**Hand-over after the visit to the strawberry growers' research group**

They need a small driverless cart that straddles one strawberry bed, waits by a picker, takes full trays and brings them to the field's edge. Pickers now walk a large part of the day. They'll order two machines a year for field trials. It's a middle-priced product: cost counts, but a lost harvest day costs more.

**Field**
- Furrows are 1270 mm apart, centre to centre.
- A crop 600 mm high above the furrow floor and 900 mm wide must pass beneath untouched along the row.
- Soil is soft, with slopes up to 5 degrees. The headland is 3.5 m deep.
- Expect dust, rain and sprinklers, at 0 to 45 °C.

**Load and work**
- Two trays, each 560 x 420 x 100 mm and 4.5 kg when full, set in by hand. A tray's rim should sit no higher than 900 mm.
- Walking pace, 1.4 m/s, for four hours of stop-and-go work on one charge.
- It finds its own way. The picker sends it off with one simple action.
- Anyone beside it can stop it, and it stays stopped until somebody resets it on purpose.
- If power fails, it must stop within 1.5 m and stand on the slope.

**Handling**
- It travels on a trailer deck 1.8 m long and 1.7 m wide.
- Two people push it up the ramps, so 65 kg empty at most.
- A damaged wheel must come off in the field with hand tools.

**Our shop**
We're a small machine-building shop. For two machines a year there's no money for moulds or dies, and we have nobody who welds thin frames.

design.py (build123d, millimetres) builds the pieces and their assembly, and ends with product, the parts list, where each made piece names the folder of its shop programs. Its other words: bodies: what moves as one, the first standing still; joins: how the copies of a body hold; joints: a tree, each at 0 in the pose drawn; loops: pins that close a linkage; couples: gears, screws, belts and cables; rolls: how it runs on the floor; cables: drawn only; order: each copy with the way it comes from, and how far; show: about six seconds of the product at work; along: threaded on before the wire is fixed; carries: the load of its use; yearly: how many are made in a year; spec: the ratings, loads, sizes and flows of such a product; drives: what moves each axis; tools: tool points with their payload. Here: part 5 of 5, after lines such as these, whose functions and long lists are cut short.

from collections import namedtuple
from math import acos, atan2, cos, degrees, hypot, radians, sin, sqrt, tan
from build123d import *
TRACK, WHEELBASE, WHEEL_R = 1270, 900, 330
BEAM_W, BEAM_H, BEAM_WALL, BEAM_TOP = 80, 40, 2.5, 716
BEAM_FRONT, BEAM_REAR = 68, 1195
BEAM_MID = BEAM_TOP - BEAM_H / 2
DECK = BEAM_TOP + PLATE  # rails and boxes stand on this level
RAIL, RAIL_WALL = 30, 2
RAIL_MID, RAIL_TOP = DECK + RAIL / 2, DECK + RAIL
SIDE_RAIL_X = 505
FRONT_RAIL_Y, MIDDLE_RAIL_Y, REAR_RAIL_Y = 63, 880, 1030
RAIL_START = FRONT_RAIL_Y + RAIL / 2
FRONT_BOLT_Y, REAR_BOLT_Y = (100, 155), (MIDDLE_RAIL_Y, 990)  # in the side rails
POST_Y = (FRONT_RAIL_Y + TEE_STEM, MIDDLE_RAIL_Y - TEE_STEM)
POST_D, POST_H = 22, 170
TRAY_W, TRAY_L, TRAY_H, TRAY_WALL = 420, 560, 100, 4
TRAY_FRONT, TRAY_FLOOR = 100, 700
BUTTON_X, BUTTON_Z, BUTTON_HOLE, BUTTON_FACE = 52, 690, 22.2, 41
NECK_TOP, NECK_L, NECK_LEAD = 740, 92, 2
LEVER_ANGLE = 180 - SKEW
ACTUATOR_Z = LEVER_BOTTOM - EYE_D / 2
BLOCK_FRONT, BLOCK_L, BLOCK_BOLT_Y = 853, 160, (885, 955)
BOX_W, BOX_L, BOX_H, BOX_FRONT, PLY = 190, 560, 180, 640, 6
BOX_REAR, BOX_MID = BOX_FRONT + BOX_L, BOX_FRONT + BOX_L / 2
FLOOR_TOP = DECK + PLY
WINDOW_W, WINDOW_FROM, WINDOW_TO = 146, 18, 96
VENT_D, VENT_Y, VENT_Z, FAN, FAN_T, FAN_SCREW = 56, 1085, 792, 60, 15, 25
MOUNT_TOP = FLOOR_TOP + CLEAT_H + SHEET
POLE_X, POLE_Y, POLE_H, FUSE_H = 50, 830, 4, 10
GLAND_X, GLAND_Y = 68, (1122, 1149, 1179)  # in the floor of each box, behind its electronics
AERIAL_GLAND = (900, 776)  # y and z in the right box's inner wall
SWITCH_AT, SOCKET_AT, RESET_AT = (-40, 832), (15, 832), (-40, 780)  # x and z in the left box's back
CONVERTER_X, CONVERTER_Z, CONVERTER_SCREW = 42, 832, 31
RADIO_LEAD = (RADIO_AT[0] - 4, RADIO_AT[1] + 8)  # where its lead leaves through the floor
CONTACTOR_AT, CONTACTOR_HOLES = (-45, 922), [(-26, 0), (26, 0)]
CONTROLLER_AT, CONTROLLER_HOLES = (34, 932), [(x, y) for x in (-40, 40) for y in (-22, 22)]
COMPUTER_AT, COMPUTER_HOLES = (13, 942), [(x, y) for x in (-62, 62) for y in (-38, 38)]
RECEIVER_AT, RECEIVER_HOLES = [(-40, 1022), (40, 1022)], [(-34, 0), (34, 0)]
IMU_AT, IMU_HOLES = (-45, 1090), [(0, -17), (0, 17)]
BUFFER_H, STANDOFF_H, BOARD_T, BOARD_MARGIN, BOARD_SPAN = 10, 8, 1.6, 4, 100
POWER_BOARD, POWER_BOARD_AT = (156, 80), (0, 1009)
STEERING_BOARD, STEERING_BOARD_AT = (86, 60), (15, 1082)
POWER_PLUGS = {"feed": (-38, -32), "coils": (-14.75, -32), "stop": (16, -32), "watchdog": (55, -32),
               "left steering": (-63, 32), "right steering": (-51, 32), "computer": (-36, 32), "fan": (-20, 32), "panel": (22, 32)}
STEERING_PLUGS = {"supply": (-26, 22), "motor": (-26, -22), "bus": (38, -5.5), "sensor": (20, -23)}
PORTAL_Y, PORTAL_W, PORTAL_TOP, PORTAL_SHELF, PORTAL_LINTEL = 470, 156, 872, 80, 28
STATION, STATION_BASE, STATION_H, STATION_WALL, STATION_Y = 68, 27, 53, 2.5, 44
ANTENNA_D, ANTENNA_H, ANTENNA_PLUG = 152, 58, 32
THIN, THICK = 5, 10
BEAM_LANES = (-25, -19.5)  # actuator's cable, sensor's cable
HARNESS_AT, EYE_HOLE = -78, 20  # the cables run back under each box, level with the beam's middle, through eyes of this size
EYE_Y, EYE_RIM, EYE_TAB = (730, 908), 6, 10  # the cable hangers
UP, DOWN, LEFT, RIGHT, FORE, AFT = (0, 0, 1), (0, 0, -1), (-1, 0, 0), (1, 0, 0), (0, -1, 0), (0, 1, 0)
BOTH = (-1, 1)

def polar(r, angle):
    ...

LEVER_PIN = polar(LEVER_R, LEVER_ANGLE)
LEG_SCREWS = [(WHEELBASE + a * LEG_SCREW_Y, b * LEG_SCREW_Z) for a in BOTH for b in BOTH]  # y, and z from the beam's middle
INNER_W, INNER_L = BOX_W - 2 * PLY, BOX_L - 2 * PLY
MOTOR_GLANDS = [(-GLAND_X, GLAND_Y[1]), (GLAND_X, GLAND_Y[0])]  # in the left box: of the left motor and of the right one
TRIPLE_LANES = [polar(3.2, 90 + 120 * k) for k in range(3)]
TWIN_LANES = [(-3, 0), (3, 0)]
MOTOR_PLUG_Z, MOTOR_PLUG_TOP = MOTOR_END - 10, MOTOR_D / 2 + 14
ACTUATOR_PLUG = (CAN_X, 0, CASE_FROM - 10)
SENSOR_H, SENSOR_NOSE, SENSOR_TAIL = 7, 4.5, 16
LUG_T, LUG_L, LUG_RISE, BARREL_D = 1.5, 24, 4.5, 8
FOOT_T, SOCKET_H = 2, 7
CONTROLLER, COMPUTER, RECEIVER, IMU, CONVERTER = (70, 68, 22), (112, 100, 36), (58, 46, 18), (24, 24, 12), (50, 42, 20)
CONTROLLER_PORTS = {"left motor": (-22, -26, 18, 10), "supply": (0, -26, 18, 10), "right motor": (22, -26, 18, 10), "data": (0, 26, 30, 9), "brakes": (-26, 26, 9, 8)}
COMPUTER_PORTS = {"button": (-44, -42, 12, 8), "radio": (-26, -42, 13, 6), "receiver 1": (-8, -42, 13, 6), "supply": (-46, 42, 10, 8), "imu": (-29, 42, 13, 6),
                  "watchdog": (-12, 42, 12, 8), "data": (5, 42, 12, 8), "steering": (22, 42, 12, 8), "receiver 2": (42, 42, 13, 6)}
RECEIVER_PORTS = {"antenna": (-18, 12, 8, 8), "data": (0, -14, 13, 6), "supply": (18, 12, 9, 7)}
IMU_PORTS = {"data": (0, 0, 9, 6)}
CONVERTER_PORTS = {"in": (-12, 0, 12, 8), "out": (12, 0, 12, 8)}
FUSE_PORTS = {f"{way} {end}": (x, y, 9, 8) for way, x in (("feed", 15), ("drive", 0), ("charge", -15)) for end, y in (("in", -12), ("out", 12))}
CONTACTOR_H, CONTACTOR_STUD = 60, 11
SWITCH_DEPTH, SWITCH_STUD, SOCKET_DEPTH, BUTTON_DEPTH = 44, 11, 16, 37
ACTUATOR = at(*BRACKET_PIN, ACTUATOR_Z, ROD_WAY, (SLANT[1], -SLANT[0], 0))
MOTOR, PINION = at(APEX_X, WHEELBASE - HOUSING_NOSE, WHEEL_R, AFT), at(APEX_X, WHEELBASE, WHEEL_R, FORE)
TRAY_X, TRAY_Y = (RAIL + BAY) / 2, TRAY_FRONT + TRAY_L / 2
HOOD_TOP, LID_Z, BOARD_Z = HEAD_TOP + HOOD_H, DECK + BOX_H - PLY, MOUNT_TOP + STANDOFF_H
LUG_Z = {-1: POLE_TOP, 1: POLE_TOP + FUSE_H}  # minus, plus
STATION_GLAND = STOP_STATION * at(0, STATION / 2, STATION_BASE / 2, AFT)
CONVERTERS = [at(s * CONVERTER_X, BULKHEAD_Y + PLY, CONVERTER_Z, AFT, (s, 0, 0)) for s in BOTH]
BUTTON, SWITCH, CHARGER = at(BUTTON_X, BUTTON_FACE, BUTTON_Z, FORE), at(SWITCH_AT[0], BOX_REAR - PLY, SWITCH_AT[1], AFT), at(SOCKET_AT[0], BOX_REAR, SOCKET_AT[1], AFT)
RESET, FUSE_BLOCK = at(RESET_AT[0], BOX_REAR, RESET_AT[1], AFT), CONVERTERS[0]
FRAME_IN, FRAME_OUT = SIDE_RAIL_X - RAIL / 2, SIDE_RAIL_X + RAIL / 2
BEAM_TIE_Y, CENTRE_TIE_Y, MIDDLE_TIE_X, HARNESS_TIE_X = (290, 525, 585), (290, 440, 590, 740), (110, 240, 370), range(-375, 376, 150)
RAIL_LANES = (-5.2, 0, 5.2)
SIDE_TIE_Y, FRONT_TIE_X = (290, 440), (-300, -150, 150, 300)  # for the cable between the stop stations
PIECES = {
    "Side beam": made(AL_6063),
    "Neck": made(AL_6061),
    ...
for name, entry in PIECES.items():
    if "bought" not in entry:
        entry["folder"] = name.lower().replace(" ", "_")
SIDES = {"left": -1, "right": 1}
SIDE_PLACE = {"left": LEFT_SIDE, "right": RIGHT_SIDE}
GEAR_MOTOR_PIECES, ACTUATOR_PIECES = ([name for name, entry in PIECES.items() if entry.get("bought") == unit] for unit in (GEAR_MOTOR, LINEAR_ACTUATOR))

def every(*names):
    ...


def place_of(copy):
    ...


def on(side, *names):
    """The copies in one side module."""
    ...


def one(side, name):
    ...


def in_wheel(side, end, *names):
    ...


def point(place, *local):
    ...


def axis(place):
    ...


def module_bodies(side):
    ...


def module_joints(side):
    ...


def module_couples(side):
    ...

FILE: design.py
def module_drives(side):
    # Drive: 0.48 N m at 4000 rpm (10.7 A) through 83.5 to 1, at 76 per cent, gives 30 N m and 1.6 m/s, with 15.6 N m on the gearhead.
    # Loaded to 67 kg, soft soil takes 16.3 and a slope of 5 degrees 9.5 more, for as long as the row lasts. The controller allows 40 (14 A) for some seconds, over clods and ridges.
    # Its brake closes whenever the controller stands still, trips or has no power: 33 N m at each rear wheel stop the loaded robot from full speed in 0.6 m, and hold over three times what that slope asks.
    # Steering: 400 N at 35 mm/s on the lever gives 29 N m straight ahead and 21 at full lock.
    # The steering has no brake of its own: its lead screw locks itself
    return [{"joint": f"{side} drive", "by": [one(side, "Drive motor stator"), one(side, "Drive motor rotor")], "rated": 30, "peak": 40, "speed": 280, "brake": True},
            {"joint": f"{side} steering", "by": [one(side, "Actuator stator"), one(side, "Actuator rotor")], "rated": 21, "peak": 21, "speed": 28, "brake": True}]


def pairs(firsts, seconds, how):
    """Joins each of the first copies to one of the second, which share them evenly in turn."""
    return [[copy, seconds[k * len(seconds) // len(firsts)], how] for k, copy in enumerate(firsts)]


def box_panels(side):
    """Floor, both long walls, both end walls and the bulkhead."""
    name = side.capitalize()
    return f"{name} floor-1", [f"{name} vent wall-1", one(side, "Plain wall")], [one(side, "Front wall"), "Switch wall-1" if side == "left" else "Back wall-1"], one(side, "Bulkhead")


def module_joins(side):
    floor, long_walls, end_walls, bulkhead = box_panels(side)
    cleats = on(side, "Cleat")
    fit = lambda first, second, how: pairs(on(side, first), on(side, second), how)
    return [
        *fit("Beam plug", "Side beam", "press"),  # all tube plugs grip with ribs that aren't drawn
        *fit("Beam tie", "Side beam", "tie"),
        *fit("Steering stop pin", "Head block", "glue"), *fit("Lever key", "Steerer", "glue"),  # with retaining compound
        *fit("Headset cup", "Head block", "press"), *fit("Steering lever", "Steerer", "clamp"), *fit("Sensor magnet", "Top cap", "glue"),
        *fit("Crown race", "Steerer", "press"), *fit("Head dowel", "Neck", "press"), *fit("Fork dowel", "Fork crown", "press"), *fit("Leg dowel", "Leg block", "press"),
        *fit("Hub bearing outer ring", "Front hub", "press"), *fit("Rim tape", "Rim", "glue"),
        *fit("Tyre", "Rim", "press"),  # the air presses its beads on the rim
        *fit("Gear bearing inner ring", "Rear axle", "press"), *fit("Pinion bearing inner ring", "Bevel pinion", "press"),
        *fit("Hub circlip", "Rear axle", "snap"),
        *fit("Bore circlip", "Gear housing", "snap"), *fit("Shaft seal", "Gear housing", "press"),  # the seal is drawn at its fitted size
        *[[panel, floor, "glue"] for panel in (*long_walls, *end_walls, bulkhead, *cleats[:2], *on(side, "Cable hanger", "Battery pad"))],
        *[[panel, wall, "glue"] for panel in (*end_walls, bulkhead) for wall in long_walls], *pairs(cleats[2:], end_walls, "glue"),
        *fit("Lid gasket", "Lid", "glue"), *fit("Lid rib", "Lid", "glue"), *fit("Grip pocket", "Lid", "glue"), *fit("Air baffle", "Lid", "glue"), *fit("Filter cover", "Filter frame", "snap"),
        *fit("Battery strap", "Battery", "tie"), *fit("Lifting loop", "Battery", "glue"), *pairs(on(side, "Pole boot"), on(side, "Minus lug", "Plus lug"), "press"),
        *[[one(side, "Tray"), hanger, "rests"] for hanger in on(side, "Tray hanger")],
    ]


FRAME_JOINS = [
    *pairs(every("Rail plug"), every("Front rail", "Rear rail") * 2, "press"),
    *pairs(every("Rail tie"), every("Centre rail") * len(CENTRE_TIE_Y) + every("Middle rail") * len(MIDDLE_TIE_X)
           + every("Front rail") * (1 + len(FRONT_TIE_X)) + every("Side rail") * len(SIDE_TIE_Y), "tie"),
    *pairs(every("Harness tie"), every("Rear rail"), "tie"), *pairs(every("Punnet"), on("right", "Tray"), "rests"), ["Radio-1", "Right floor-1", "glue"],
    ["Socket cap-1", "Charge socket-1", "press"],
]


# ================================================================ Order of assembly
# The knees' screws are drawn tight last, once the rails' bolts have pulled the knees up against their plates.
# Screws in tapped metal that have no lock washer, and both actuator pins, are set with medium thread lock; those of the printed hood stay dry.
# The gear motor's flange is bedded in sealant, and the housing is packed with grease. The cables are laid before their ties and glands are drawn tight.
# A rear wheel comes off toward the idler leg with hand tools: cap, end screw, the leg with its bearing, and a circlip. The gear housing stays shut, and the dowels bring the leg back in line.

def put(copies, way, travel):
    return [{"put": copies, "from": list(way), "travel": travel}]


def axially(copies, travel):
    """Puts copies in along their own axes, from +z or, with a negative travel, from -z: one step for each direction."""
    ways = {}
    for copy in copies:
        ways.setdefault(tuple(v if travel > 0 else -v for v in axis(place_of(copy))), []).append(copy)
    return [step for way, alike in ways.items() for step in put(alike, way, abs(travel))]


def from_inside(copies, travel):
    """Lowers copies into a box, clear of the cleats under its lid, and then puts them in along their own axes."""
    steps = []
    for copy in copies:
        last = [travel * v for v in axis(place_of(copy))]
        y = place_of(copy).position.Y + last[1]
        aside = min(max(y, BOX_FRONT + 60), BOX_REAR - 60) - y
        steps.append({"put": [copy], "path": [last, *([[0, aside, 0]] if aside else []), [0, 0, BOX_H]]})
    return steps


def in_place(copies, how):
    return [{"put": copies, "in_place": how}]


def group(name, first, steps, way, travel):
    """Builds a group aside on its first piece, and then brings it in."""
    return [{"group": name, "steps": [{"put": first}, *steps]}, *put([f"@{name}"], way, travel)]


def bearing(side, name, k):
    return [on(side, f"{name} {ring} ring")[k] for ring in ("outer", "inner")]


def lacing(side, end):
    part = lambda name: in_wheel(side, end, name)
    return [*put(part("Rim"), RIGHT, 80), *in_place(part("Inner spoke"), "threaded"), *in_place(part("Outer spoke"), "threaded"), *axially(part("Spoke nipple"), 30),
            *in_place(part("Rim tape"), "wound"), *in_place(part("Inner tube"), "opened"), *in_place(part("Tyre"), "opened")]


FRAME_ORDER = [
    {"put": every("Side beam")}, *put(every("Backing plate"), FORE, 370), *put(every("Actuator bracket"), UP, 10), *axially(every("Bracket lock washer"), 45), *axially(every("Bracket screw"), 60),
    *put(every("Neck"), FORE, NECK_L + 10), *put(every("Leg block"), AFT, BEAM_REAR - BLOCK_FRONT + 10), *axially(every("Head dowel", "Leg dowel"), 20), *axially(every("Beam plug"), 20),
    *put(every("Front track plate", "Rear track plate"), UP, 20), *axially(every("Plate screw"), 35),
    *put(every("Track knee"), DOWN, 45), *axially(every("Knee washer"), 10), *axially(every("Knee screw"), 105),
    *put(every("Side rail"), UP, 20), *put(every("Front rail", "Middle rail", "Rear rail"), UP, 40), *put(every("Centre rail"), UP, 40), *put(every("Button plate", "Tee plate"), DOWN, 20),
    *axially(every("Rail sleeve", "Centre sleeve"), 35), *axially(every("Rail washer"), 10), *axially(every("Rail bolt", "Tee bolt"), 60), *axially(every("Rail nut"), 20), *axially(every("Rail plug"), 20),
    *put(every("Antenna post"), UP, 40), *axially(every("Post lock washer"), 10), *axially(every("Post bolt"), 35), *axially(every("Satellite antenna"), 30),
    *put(every("Tray hanger"), DOWN, 40), *put(every("Tray stop"), UP, 40), *axially(every("Hanger bolt", "Centre bolt"), 60), *axially(every("Hanger washer"), 25), *axially(every("Hanger nut"), 25),
    *axially(every("Send-back button"), 45), *axially(every("Button nut")[:1], -45),
]


def steering_order(side):
    parts = lambda *names: on(side, *names)
    return [
        *group(f"{side} head", parts("Head block"), [*axially(parts("Headset cup"), 20), *axially(parts("Steering stop pin"), 25)], FORE, 20), *axially(parts("Head screw"), 90),
        *put(bearing(side, "Headset", 1), UP, 15),
        *group(f"{side} fork", parts("Fork crown"), [*axially(parts("Fork dowel"), 15), *put(parts("Steerer"), UP, 15), *axially(parts("Steerer screw"), 25), *put(parts("Crown race"), UP, 100),
                                                     *put(bearing(side, "Headset", 0), UP, 100)], DOWN, 110),
        *put(parts("Headset cover"), UP, 30), *put(parts("Lever key"), UP, 20), *put(parts("Steering lever"), UP, 25), *axially(parts("Top cap"), 20), *axially(parts("Pinch screw"), 35),
        *axially(parts("Cap set screw", "Sensor magnet"), 10), *put(parts("Sensor hood"), UP, 40), *axially(parts("Hood screw"), 50), *put(parts("Steering encoder"), UP, 10), *axially(parts("Encoder screw"), 15),
        {"put": parts(*ACTUATOR_PIECES), "path": [[*polar(30, LEVER_ANGLE), 0], [0, 0, 90]]},
        *axially(parts("Bracket pin"), 45), *axially(parts("Lever pin"), 40), *put(parts("Fork leg")[:1], LEFT, 10), *put(parts("Fork leg")[1:], RIGHT, 10), *axially(parts("Fork screw"), 30),
        *group(f"{side} front wheel", parts("Front hub"), [*lacing(side, "front"), *put(bearing(side, "Hub bearing", 0), LEFT, 15), *put(parts("Inner spacer"), RIGHT, 75),
                                                           *put(bearing(side, "Hub bearing", 1), RIGHT, 15)], FORE, 360),
        *put(parts("Outer spacer"), DOWN, 40), *put(parts("Front axle washer")[:1], LEFT, 10), *put(parts("Front axle washer")[1:], LEFT, 10), *axially(parts("Front axle"), 145),
        *axially(parts("Front nut washer"), 25), *axially(parts("Front axle nut"), 25),
    ]


def drive_order(side):
    parts = lambda *names: on(side, *names)
    drive_screws, idler_screws = parts("Leg screw")[:len(LEG_SCREWS)], parts("Leg screw")[len(LEG_SCREWS):]
    return [
        *group(f"{side} drive leg", parts("Gear housing"), [
            *put(parts("Shaft seal"), RIGHT, 15), *put(bearing(side, "Gear bearing", 0), LEFT, 90), *put(parts("Bore circlip"), LEFT, 75), *put(parts("Drive leg"), RIGHT, 20), *axially(parts("Housing screw"), 30),
            *group(f"{side} axle", parts("Rear axle"), [*put(parts("Hub key"), FORE, 10), *put(parts("Hub circlip")[:1], LEFT, 50)], RIGHT, 50),
            *[step for shim in parts("Mesh shim") for step in put([shim], LEFT, 75)], *put(parts("Wheel key"), LEFT, 70), *put(parts("Bevel wheel"), LEFT, 75),
            *put(parts("End washer")[:1], LEFT, 55), *axially(parts("End screw")[:1], 65)], LEFT, 15),
        {"put": drive_screws, "path": [[-30, 0, 0], [0, 0, -100]]}, *group(f"{side} rear wheel", parts("Rear hub"), lacing(side, "rear"), RIGHT, 90), *put(parts("Hub circlip")[1:], RIGHT, 30),
        *put(parts("Idler leg"), RIGHT, 15), *axially(idler_screws, 30), *put(bearing(side, "Axle bearing", 0), RIGHT, 20), *put(parts("End washer")[1:], RIGHT, 10), *axially(parts("End screw")[1:], 25),
        *axially(parts("Bearing cap"), 25), *axially(parts("Bearing cap screw"), 25),
        *group(f"{side} gear motor", parts(*GEAR_MOTOR_PIECES), [
            *put(parts("Pinion key"), RIGHT, 10), *group(f"{side} pinion", parts("Bevel pinion"), put(bearing(side, "Pinion bearing", 0), FORE, 15), AFT, 30),
            *axially(parts("Pinion washer"), 10), *axially(parts("Pinion screw"), 20)], FORE, 45),
        *axially(parts("Motor screw"), 245), *axially(parts("Cover O-ring"), 10), *axially(parts("Gear cover"), 10), *axially(parts("Cover screw"), 25),
    ]


def box_order(side):
    parts = lambda *names: on(side, *names)
    floor, long_walls, end_walls, bulkhead = box_panels(side)
    cleats = parts("Cleat")
    return [
        *axially(parts("Beam sleeve"), 45), *put(parts("Box packer"), UP, 10),
        *group(f"{side} box", [floor], [*put([bulkhead], UP, 15), *put(end_walls[:1], FORE, 15), *put(end_walls[1:], AFT, 15), *put(long_walls[:1], LEFT, 15), *put(long_walls[1:], RIGHT, 15),
                                        *put(parts("Cable hanger"), DOWN, 15), *put(cleats[:2], UP, BOX_H), *put(cleats[2:], UP, 30), *axially(parts("Cleat insert"), 15),
                                        *axially(parts("Motor gland", "Triple gland"), 20), *from_inside(parts("Motor gland nut", "Triple gland nut"), -12)], UP, 60),
        *from_inside(parts("Box washer"), 10), *axially(parts("Box bolt"), BOX_H + 65), *axially(parts("Beam washer"), 20), *axially(parts("Box nut"), 20),
    ]


def board_order(side, boards):
    return [*axially(on(side, "Standoff"), 10), *put(boards, UP, 10), *axially(on(side, "Board screw"), 10)]


ELECTRICS_ORDER = [
    *group("power unit", every("Power plate"), [*board_order("left", ["Steering board-1", "Power board-1"]), *put(every("Contactor", "Drive controller"), UP, 10),
                                                *axially(every("Power unit screw"), 15), *axially(every("Power unit nut"), 15)], UP, BOX_H),
    *group("computer unit", every("Computer plate"), [*board_order("right", ["Steering board-2"]), *axially(every("Computer buffer"), 10),
                                                      *put(every("Computer", "Satellite receiver", "Inertial unit"), UP, 10),
                                                      *axially(every("Small unit lock washer"), 10), *axially(every("Small unit screw"), 10)], UP, BOX_H),
    *axially(every("Mount screw"), BOX_H),
    *put(every("Converter", "Fuse block"), UP, 100), *from_inside(every("Converter screw", "Fuse block screw"), 20), *from_inside(every("Converter nut", "Fuse block nut"), 10),
    *axially(every("Reset button"), 45), *from_inside(every("Button nut")[1:], -35),
    *from_inside(every("Main switch"), -65), *axially(every("Switch nut"), 35), *axially(every("Charge socket"), 25), *from_inside(every("Socket nut"), -15), *axially(every("Socket cap"), 15),
    *axially(every("Filter frame"), 15), *put(every("Fan"), UP, BOX_H), *axially(every("Fan screw"), 40), *from_inside(every("Fan nut"), 10), *axially(every("Filter mat"), 15), *axially(every("Filter cover"), 25),
    {"put": every("Radio", "Whip aerial"), "path": [[0, -1.5, WINDOW_FROM - PLY + 0.2], [0, -60, 0]]},
    *axially(every("Cross sleeve"), BEAM_W), *put(every("Stop bracket"), UP, 100), *axially(every("Stop bracket washer"), 10), *axially(every("Stop bracket bolt"), 105), *axially(every("Stop bracket nut"), 20),
    *put(every("Emergency stop base"), UP, 10), *axially(every("Station screw"), 30), {"put": every("Station nut"), "path": [[0, 0, -15], [0, PORTAL_SHELF, 0]]}, *axially(every("Station gland", "Twin gland"), 15),
    *put(every("Emergency stop lid", "Emergency stop button"), UP, 30),
    *put(every("Battery pad"), UP, BOX_H), *[step for side in SIDES for step in group(f"{side} battery", on(side, "Battery"), put(on(side, "Lifting loop"), FORE, 110), UP, BOX_H)],
    *in_place(every("Battery strap"), "threaded"), *in_place(every("Beam tie", "Rail tie", "Harness tie"), "tied"),
    *put(every("Terminal fuse"), UP, 10), *put(every("Minus lug", "Plus lug"), UP, 10), *axially(every("Fuse bush"), 15), *axially(every("Pole lock washer"), 10),
    *axially(every("Minus pole screw", "Plus pole screw"), 30), *in_place(every("Pole boot"), "opened"),
    *[step for side in SIDES for step in group(f"{side} lid", on(side, "Lid"), put(on(side, "Lid rib", "Grip pocket"), DOWN, 10) + put(on(side, "Lid gasket", "Air baffle"), DOWN, 50), UP, 50)],
    *axially(every("Lid washer"), 10), *axially(every("Lid screw"), 20),
    *put(every("Tray"), UP, 70), *put(every("Punnet"), UP, TRAY_H),
]


# Each cable ends on its socket or stud; its plug or lug is drawn only at the batteries
BEND_RADIUS, PLUG_Z = 3.3, BOARD_Z + BOARD_T + 8  # in diameters; where a lead enters its plug on a board
LEAD, WIRE = 4, 3  # two cores in a sheath; one core, or a twin lead


def cable(d, finish, corners, start="frame"):
    """A cable through corners, which it rounds; its first point lies on the body start."""
    corners = [Vector(*corner) for corner in corners]
    ways = [(b - a).normalized() for a, b in zip(corners, corners[1:])]
    through = [(corners[0], ways[0])]
    for corner, before, after in zip(corners[1:], ways, ways[1:]):
        half, r = radians(before.get_angle(after)) / 2, BEND_RADIUS * d
        if half > 0.6:
            middle = [(corner + (after - before).normalized() * r * (1 / cos(half) - 1), (before + after).normalized())]
        else:
            middle = []
        run = max(r * tan(half), d / 2)
        through += [(corner - before * run, before), *middle, (corner + after * run, after)]
    through.append((corners[-1], ways[-1]))
    return {"d": d, "finish": f"{finish} rubber", "through": [["frame" if k else start, [round(v, 2) for v in spot], [round(v, 4) for v in way]] for k, (spot, way) in enumerate(through)]}


def in_box(side, *corners):
    return [(SIDES[side] * TRACK / 2 + x, y, z) for x, y, z in corners]


def port(unit_at, ports, name, top, aside=0):
    return unit_at[0] + ports[name][0] + aside, unit_at[1] + ports[name][1], top


def power_plug(name, aside=0):
    return port(POWER_BOARD_AT, POWER_PLUGS, name, PLUG_Z, aside)


def steering_plug(name):
    return port(STEERING_BOARD_AT, STEERING_PLUGS, name, PLUG_Z)


def controller(name, aside=0):
    return port(CONTROLLER_AT, CONTROLLER_PORTS, name, MOUNT_TOP + CONTROLLER[2] + SOCKET_H, aside)


def computer(name):
    return port(COMPUTER_AT, COMPUTER_PORTS, name, MOUNT_TOP + BUFFER_H + COMPUTER[2] + SOCKET_H)


def receiver(k, name, aside=0):
    return port(RECEIVER_AT[k], RECEIVER_PORTS, name, MOUNT_TOP + RECEIVER[2] + SOCKET_H, aside)


def converter(k, name, aside=0):
    return point(CONVERTERS[k], CONVERTER_PORTS[name][0] + aside, 0, CONVERTER[2] + SOCKET_H)


def fuse(name):
    return point(FUSE_BLOCK, *FUSE_PORTS[name][:2], CONVERTER[2] + SOCKET_H)


def contactor(stud, aside=0, down=0):
    return CONTACTOR_AT[0] + stud * CONTACTOR_STUD, CONTACTOR_AT[1] + aside, MOUNT_TOP + CONTACTOR_H - down


def charger(aside):
    return point(CHARGER, aside, 0, -SOCKET_DEPTH)


def switch(stud):
    return point(SWITCH, stud * SWITCH_STUD, 0, -SWITCH_DEPTH)


def rise(spot, level):
    return [spot, (*spot[:2], level)]


def drop(spot, level):
    return rise(spot, level)[::-1]


def hop(start, end, level, *between):
    """Up from one socket, along at a level, and down into another."""
    return [*rise(start, level), *[(x, y, level) for x, y in between], *drop(end, level)]


def straight_out(spot, length):
    return [spot, (spot[0], spot[1] + length, spot[2])]


def pole(sign):
    """A battery's lead climbs through the baffle, so that a drop on it runs back to the battery bay."""
    x, y, z = sign * POLE_X, POLE_Y + LUG_L, LUG_Z[sign] + LUG_RISE
    return [(x, y, z), (x, y + 40, z + 4)]


MINUS_Z, PLUS_Z = (pole(sign)[1][2] for sign in BOTH)
DRIP_Z, HARNESS_X, RAIL_BACK = 668, 430, REAR_RAIL_Y + RAIL / 2
MOTOR_LANE, THIN_LANE = HARNESS_AT - 4.5, HARNESS_AT + 3.5  # side by side in the eyes: a motor's cable, and three thin ones over each other
FAN_LEAD = (FAN_T / 2 - INNER_W / 2, VENT_Y - FAN / 4, VENT_Z + FAN / 2)


def to_motor(side):
    """Forward under the box through its eyes, and down from its front corner to the motor's plug."""
    plug = point(MOTOR, 0, -MOTOR_PLUG_TOP, MOTOR_PLUG_Z)
    return in_box(side, (MOTOR_LANE, plug[1], BEAM_MID), *drop(plug, plug[2] + 70))


def crossing(gland, lane, left_level, left_way, right_level, right_way):
    """From the left box down through a triple gland, along the rear rail, and up into the right box; the ways lead from the glands into the boxes."""
    dx, dy = TRIPLE_LANES[lane]
    y, z = RAIL_BACK + 2.6 + 5.1 * (gland - 1), RAIL_TOP - 2.6 - 5.1 * (0, 2, 1)[lane]
    halves = []
    for side, level, way in (("left", left_level, left_way), ("right", right_level, right_way)):
        spot = (-SIDES[side] * (GLAND_X + dx), GLAND_Y[gland] - dy)
        halves.append([(SIDES[side] * HARNESS_X, y, z), *in_box(side, (*spot, DRIP_Z - 4 * (0, 2, 1)[lane]), (*spot, level), *way)])
    return halves[0][::-1] + halves[1]


def left_motor_way():
    (x, y), low = MOTOR_GLANDS[0], DRIP_Z - 32
    return [*in_box("left", *hop(controller("left motor"), (x, y, low), LID_Z - 10), (MOTOR_LANE, y - 60, low), (MOTOR_LANE, RAIL_BACK - 40, BEAM_MID)), *to_motor("left")]


def right_motor_way():
    (x, y), lane = MOTOR_GLANDS[1], (RAIL_BACK + THICK / 2 + 0.1, RAIL_MID - 7)
    return [*in_box("left", *hop(controller("right motor"), (x, y, DRIP_Z - 22), 815, (x, 975))), (-HARNESS_X, *lane), (HARNESS_X, *lane),
            *in_box("right", (MOTOR_LANE, RAIL_BACK + 12, BEAM_MID)), *to_motor("right")]


def row_level(row):
    return BEAM_MID + (1 - row) * (THIN + 0.2)


def under_box(row, level, *way):
    """Back under the box through its eyes, in a row that counts from the top; down in a drip loop, and up through the floor to a level."""
    dx, dy = TRIPLE_LANES[row]
    return [(THIN_LANE, EYE_Y[0] - 12, row_level(row)), (THIN_LANE, RAIL_BACK - 4 * row, row_level(row)), *rise((dx - GLAND_X, GLAND_Y[0] - dy, DRIP_Z - 7 * row), level), *way]


def off_beam(lane, row):
    """Out from the beam's last tie, over its edge ahead of the box, and down beside it."""
    lying, x, y = BEAM_TOP + THIN / 2 + 0.1, -BEAM_W / 2 - 6, BOX_FRONT - 10 * row
    return [(lane, BEAM_TIE_Y[-1] + 18 - 5 * row, lying), (x, y, lying + 1), (x - 4 * row, y + 36, row_level(row))]


def steering_cables(side):
    plug = [point(ACTUATOR * Pos(*ACTUATOR_PLUG), 0, 0, -back) for back in (0, 25)]
    tail, (outer, inner), lying = HOOD_TOP + SENSOR_H / 2, BEAM_LANES, BEAM_TOP + THIN / 2 + 0.1
    sensor = [*straight_out((0, SENSOR_TAIL, tail), 46), (6, 90, DECK + 7), (6, 180, DECK + 4), (inner, 250, lying)]
    return [cable(THIN, "black", in_box(side, *plug, (outer, PORTAL_Y - 10, lying), *off_beam(outer, 2), *under_box(2, 812, *drop(steering_plug("motor"), 812))), f"{side} actuator"),
            cable(THIN, "grey", in_box(side, *sensor, *off_beam(inner, 1), *under_box(1, 860, *drop(steering_plug("sensor"), 860))))]

def to_wall_gland(lane, gland_lane, *way):
    """From the centre rail round the rear post and along the middle rail, and through the right box's wall."""
    lying, (dy, dz) = RAIL_TOP + THIN / 2 + 0.1, TRIPLE_LANES[gland_lane]
    y, z = AERIAL_GLAND[0] + dy, AERIAL_GLAND[1] - dz
    return [(70 + lane, MIDDLE_RAIL_Y - lane, lying), (MIDDLE_TIE_X[-1] + 20, MIDDLE_RAIL_Y - lane, lying), (FRAME_IN - 30, y, z), *in_box("right", (way[0][0], y, z), *way)]


def aerial_cables():
    lying, plug_z = RAIL_TOP + THIN / 2 + 0.1, RAIL_TOP + POST_H + 8
    front, rear = ((0, y + ANTENNA_PLUG) for y in POST_Y)
    behind, middle, ahead = RAIL_LANES
    centre = lambda lane: [(lane, CENTRE_TIE_Y[0] - 30, lying), (lane, CENTRE_TIE_Y[-1] + 30, lying)]
    tied, gap = RAIL_START + THIN / 2 + 0.1, RAIL / 2 + 3  # on the front rail's back; between centre rail and tray
    button = [*straight_out(point(BUTTON, 0, 0, -BUTTON_DEPTH), 17), (2 * BUTTON_X + 6, TRAY_FRONT - 1, BUTTON_Z), (2 * BUTTON_X + 6, tied, RAIL_MID), (gap, tied, RAIL_MID),
              (gap, POST_Y[0] + 40, lying + 5), *centre(ahead)]
    wall = lambda x, gland_lane, level: (x, AERIAL_GLAND[0] + TRIPLE_LANES[gland_lane][0], level)
    return [cable(THIN, "black", [*rise((*rear, plug_z), lying + 12), *to_wall_gland(behind, 2, wall(-66, 2, 812), *drop(receiver(0, "antenna"), 812))]),
            cable(THIN, "black", [*rise((*front, plug_z), lying), *centre(middle), *to_wall_gland(middle, 0, (-62, 945, 773), (-62, 998, 796), (22, 999, 796), *drop(receiver(1, "antenna"), 796))]),
            cable(THIN, "grey", [*button, *to_wall_gland(ahead, 1, wall(-66, 1, 822), *drop(computer("button"), 822))])]


def left_box(d, finish, *corners):
    return cable(d, finish, in_box("left", *corners))


def right_box(d, finish, *corners):
    return cable(d, finish, in_box("right", *corners))


def stop_block(lane=0):
    return point(STATION_GLAND, lane, 0, 10 - STATION / 2)


def stop_link():
    """From the left stop station over its side rail, along the front rail's face and over the other side rail to the right station."""
    lying, face, edge = RAIL_TOP + THIN / 2 + 0.1, FRONT_RAIL_Y - RAIL / 2 - THIN / 2 - 0.1, FRAME_OUT - THIN / 2
    way = [(SIDE_RAIL_X, PORTAL_Y + 90, lying), (SIDE_RAIL_X, SIDE_TIE_Y[0] - 20, lying), (edge, FRONT_BOLT_Y[1] + 30, lying),  # past the bolts' washers
           (edge, face - 5, lying + 3), (460, face, RAIL_MID), (120, face, RAIL_MID)]
    halves = [[*in_box(side, *straight_out(stop_block(lane), 72)), *[(SIDES[side] * x, y, z) for x, y, z in way]] for side, lane in (("left", TWIN_LANES[1][0]), ("right", 0))]
    return cable(THIN, "grey", halves[0] + [(BUTTON_X + 4, face - 1.5, RAIL_MID)] + halves[1][::-1])  # over the tie of the button's cable


CABLES = [
    # batteries in series, main switch, contactor and drive controller: 4 mm2
    left_box(THIN, "red", *pole(1), (-15, 1030, PLUS_Z), *straight_out(switch(1), -35)[::-1]),
    left_box(THIN, "red", switch(-1), *drop(contactor(-1), SWITCH_AT[1])),
    left_box(THIN, "red", *hop(contactor(1), controller("supply", -5), 830, (12, 932))),
    cable(THIN, "red", crossing(1, 2, MINUS_Z, pole(-1)[::-1], PLUS_Z, [(-20, 1110, PLUS_Z), *pole(1)[::-1]])),
    cable(THIN, "black", crossing(1, 1, 856, [(43, 1120, 856), *drop(controller("supply", 5), 856)], MINUS_Z, [(-45, 1135, MINUS_Z), *pole(-1)[::-1]])),
    # drive motors, each with its encoder and its brake
    cable(THICK, "black", left_motor_way()),
    cable(THICK, "black", right_motor_way()),
    # fuse block: 4 mm2 into it, and 1.5 mm2 on to the power board and the charge socket
    left_box(THIN, "red", contactor(-1, -4, 3), fuse("feed in")),
    left_box(THIN, "red", contactor(1, -4, 3), fuse("drive in")),
    left_box(THIN, "red", *straight_out(switch(1), -30), (-26, 1040, fuse("charge in")[2]), fuse("charge in")),
    left_box(WIRE, "red", *straight_out(fuse("feed out"), 40), *drop(power_plug("feed", -5), fuse("feed out")[2])),
    left_box(WIRE, "red", *straight_out(fuse("drive out"), 40), *drop(power_plug("feed", 5), fuse("drive out")[2])),
    left_box(WIRE, "black", *hop(controller("supply"), power_plug("feed"), 804)),
    left_box(WIRE, "red", *straight_out(charger(0), -20), (-2, 1120, 842), (-2, 1040, 842), *straight_out(fuse("charge out"), 50)[::-1]),
    left_box(WIRE, "black", *straight_out(charger(-3.5), -20), (8, 1050, 812), *drop(power_plug("feed"), 812)),
    # power board: the coils and the controller's brake output, the stop circuit with its reset and the charger's interlock, and its branches
    left_box(WIRE, "grey", *hop((CONTACTOR_AT[0], CONTACTOR_AT[1] + 13, MOUNT_TOP + CONTACTOR_H - 6), power_plug("coils", -5), 826)),
    left_box(WIRE, "grey", *hop(controller("left motor", -7), power_plug("coils", -1), 792)),
    left_box(WIRE, "grey", *hop(controller("right motor", -7), power_plug("coils", 3), 798)),
    left_box(WIRE, "white", *hop(controller("brakes"), power_plug("coils", 7.5), 791)),
    stop_link(),
    left_box(THIN, "grey", *straight_out(stop_block(TWIN_LANES[0][0]), 64), (THIN_LANE, BOX_FRONT - 25, DECK + 30), (THIN_LANE, BOX_FRONT - 25, row_level(0)), *under_box(0, 852, *drop(power_plug("stop"), 852))),
    left_box(WIRE, "blue", *straight_out(point(RESET, 0, 0, -BUTTON_DEPTH), -20), (-30, 1110, 806), *drop(power_plug("panel", -4), 806)),
    left_box(WIRE, "grey", *straight_out(charger(3.5), -20), *drop(power_plug("panel", 2.5), 822)),
    left_box(WIRE, "black", *hop(power_plug("fan"), FAN_LEAD, 838)),
    left_box(LEAD, "black", *hop(power_plug("left steering"), steering_plug("supply"), 784)),
    cable(THIN, "black", crossing(2, 1, 792, drop(power_plug("right steering"), 792), 792, drop(steering_plug("supply"), 792))),
    cable(THIN, "black", crossing(2, 0, 800, [(30, 1160, 800), *drop(power_plug("computer"), 800)], 838, [(10, 1165, 838), (46, 1060, 838), *straight_out(converter(1, "in", 3), 50)[::-1]])),
    # data
    cable(THIN, "grey", crossing(1, 0, 836, drop(power_plug("watchdog"), 836), 824, [(-40, 1120, 824), *drop(computer("watchdog"), 824)])),
    cable(THIN, "violet", crossing(2, 2, 846, [(35, 1150, 846), (24, 1000, 846), *drop(controller("data", -10), 846)], 846, [(-10, 1130, 846), (20, 1060, 846), *drop(computer("data"), 830)])),
    left_box(LEAD, "violet", *hop(controller("data", 5), steering_plug("bus"), 796, (41, 1020))),
    right_box(LEAD, "violet", *hop(computer("steering"), steering_plug("bus"), 818)),
    *steering_cables("left"), *steering_cables("right"), *aerial_cables(),
    # right box: 12 V, fan and USB
    right_box(WIRE, "black", *straight_out(converter(0, "in", -3), 22), *straight_out(converter(1, "in", -3), 22)[::-1]),
    right_box(WIRE, "black", *straight_out(converter(0, "in", 3), 15), (-40, 935, 842), *drop(FAN_LEAD, 842)),
    right_box(LEAD, "black", *straight_out(converter(0, "out"), 35), *drop(computer("supply"), CONVERTER_Z)),
    right_box(WIRE, "black", converter(1, "out"), *drop(receiver(1, "supply", 2), CONVERTER_Z)),
    right_box(WIRE, "black", *hop(receiver(1, "supply", -2), receiver(0, "supply"), 788, (18, 1050))),
    right_box(LEAD, "grey", *hop(receiver(0, "data"), computer("receiver 1"), 820, (-48, 960))),
    right_box(LEAD, "grey", *hop(receiver(1, "data"), computer("receiver 2"), 818)),
    right_box(LEAD, "grey", *hop(port(IMU_AT, IMU_PORTS, "data", MOUNT_TOP + IMU[2] + SOCKET_H), computer("imu"), 820)),
    right_box(THIN, "grey", *rise((*RADIO_LEAD, FLOOR_TOP), row_level(0) + 2), *under_box(0, 852, *drop(computer("radio"), 852))),
]

TRAY_LOAD_KG = 4.5

product = {
    "name": "Strawberry tray carrier",
    "yearly": 2,
    "pieces": PIECES,
    "bodies": {"frame": every("Side beam"), **module_bodies("left"), **module_bodies("right")},
    "joins": FRAME_JOINS + module_joins("left") + module_joins("right"),
    "joints": module_joints("left") + module_joints("right"),
    "loops": [{"between": [f"{side} rod", f"{side} fork"], "at": point(SIDE_PLACE[side], *LEVER_PIN, ACTUATOR_Z), "axis": UP} for side in SIDES],
    "couples": module_couples("left") + module_couples("right"),
    "drives": module_drives("left") + module_drives("right"),
    "rolls": {"along": FORE, "wheels": [[f"{side} {joint}", in_wheel(side, end, "Tyre")[0]] for side in SIDES for joint, end in (("front axle", "front"), ("drive", "rear"))]},
    "tools": [{"on": one(side, "Tray hanger"), "at": [s * TRAY_X, TRAY_Y, TRAY_FLOOR], "payload_kg": TRAY_LOAD_KG} for side, s in SIDES.items()],
    "carries": [{"on": on(side, "Tray hanger"), "newtons": round(TRAY_LOAD_KG * 9.81)} for side in SIDES],
    # Rails. Battery, 25.6 V, 40 A: two batteries in series, each with its terminal fuse, through the main switch to the contactor. The power board's feed leaves there by a 10 A fuse.
    # Drive, 25.6 V, 40 A: from the contactor to the drive controller (2 x 20 A). A lead with a 10 A fuse ties it to the power board, which precharges it, watches it and leads braking current back.
    # Steering, 25.6 V: from the power board's 8 A relay through a 3 A fuse to each steering board. Computer, 25.6 V, 3 A fuse: right fan and two converters; these give 12 V to the computer and both receivers.
    # Control, 25.6 V, 2 A fuse: left fan, stop monitor, and the coils of contactor, brakes and steering relay. One contact of each emergency stop lies in their plus and one in their return; two splices in the left station's case put the stations in series.
    # A latch drops with the stop, the watchdog or a plugged-in charger, and only the reset button sets it again.
    # Charging, 5 A: from the socket through a 7.5 A fuse to the battery's side of the main switch, so the robot charges switched off; the charger's plug ties the third pole to minus.
    # Drive motors (10.7 A, 14 at peak) and their encoders: the drive controller's two channels. They and the brakes go by the 10 mm hybrid cables.
    # Brakes (7 W each): a transistor of their own on the power board, behind the stop's contacts. The controller's brake output turns it on, by the white wire, only while it drives.
    # Actuators (2.5 A, held to 3) and steering encoders (5 V): the steering board of their side, by the 5 mm cables on the beam.
    # These, the stop's cable and the radio's run back under the box, and come up through its floor behind a drip loop. None crosses a battery.
    # Drive controller and steering boards: RS-485 from the computer, by the violet cables. Receivers, inertial unit and radio: USB.
    # Antennas: their receivers, by coaxial cable. Send-back button, watchdog pulse and the stop circuit's state: the computer's digital lines.
    "cables": CABLES,
    "order": FRAME_ORDER + [step for order in (steering_order, drive_order, box_order) for side in SIDES for step in order(side)] + ELECTRICS_ORDER,
    "show": [{"move": {"roll": 700}, "seconds": 1.3},
             {"move": {"left steering": 20, "right steering": 35}, "seconds": 1.25},
             {"move": {"left steering": -35, "right steering": -20}, "seconds": 2},
             {"move": {"left steering": 0, "right steering": 0}, "seconds": 1.25},
             {"move": {"roll": 0}, "seconds": 1.3}],
    "spec": {"grams": 58000, "volts": 25.6, "watts": 144, "run_hours": 4, "use": "outdoor, vehicle", "celsius": [0, 45],
             "loads": [{"joint": drive["joint"], "newton_metres": drive["peak"]} for side in SIDES for drive in module_drives(side)]},
}
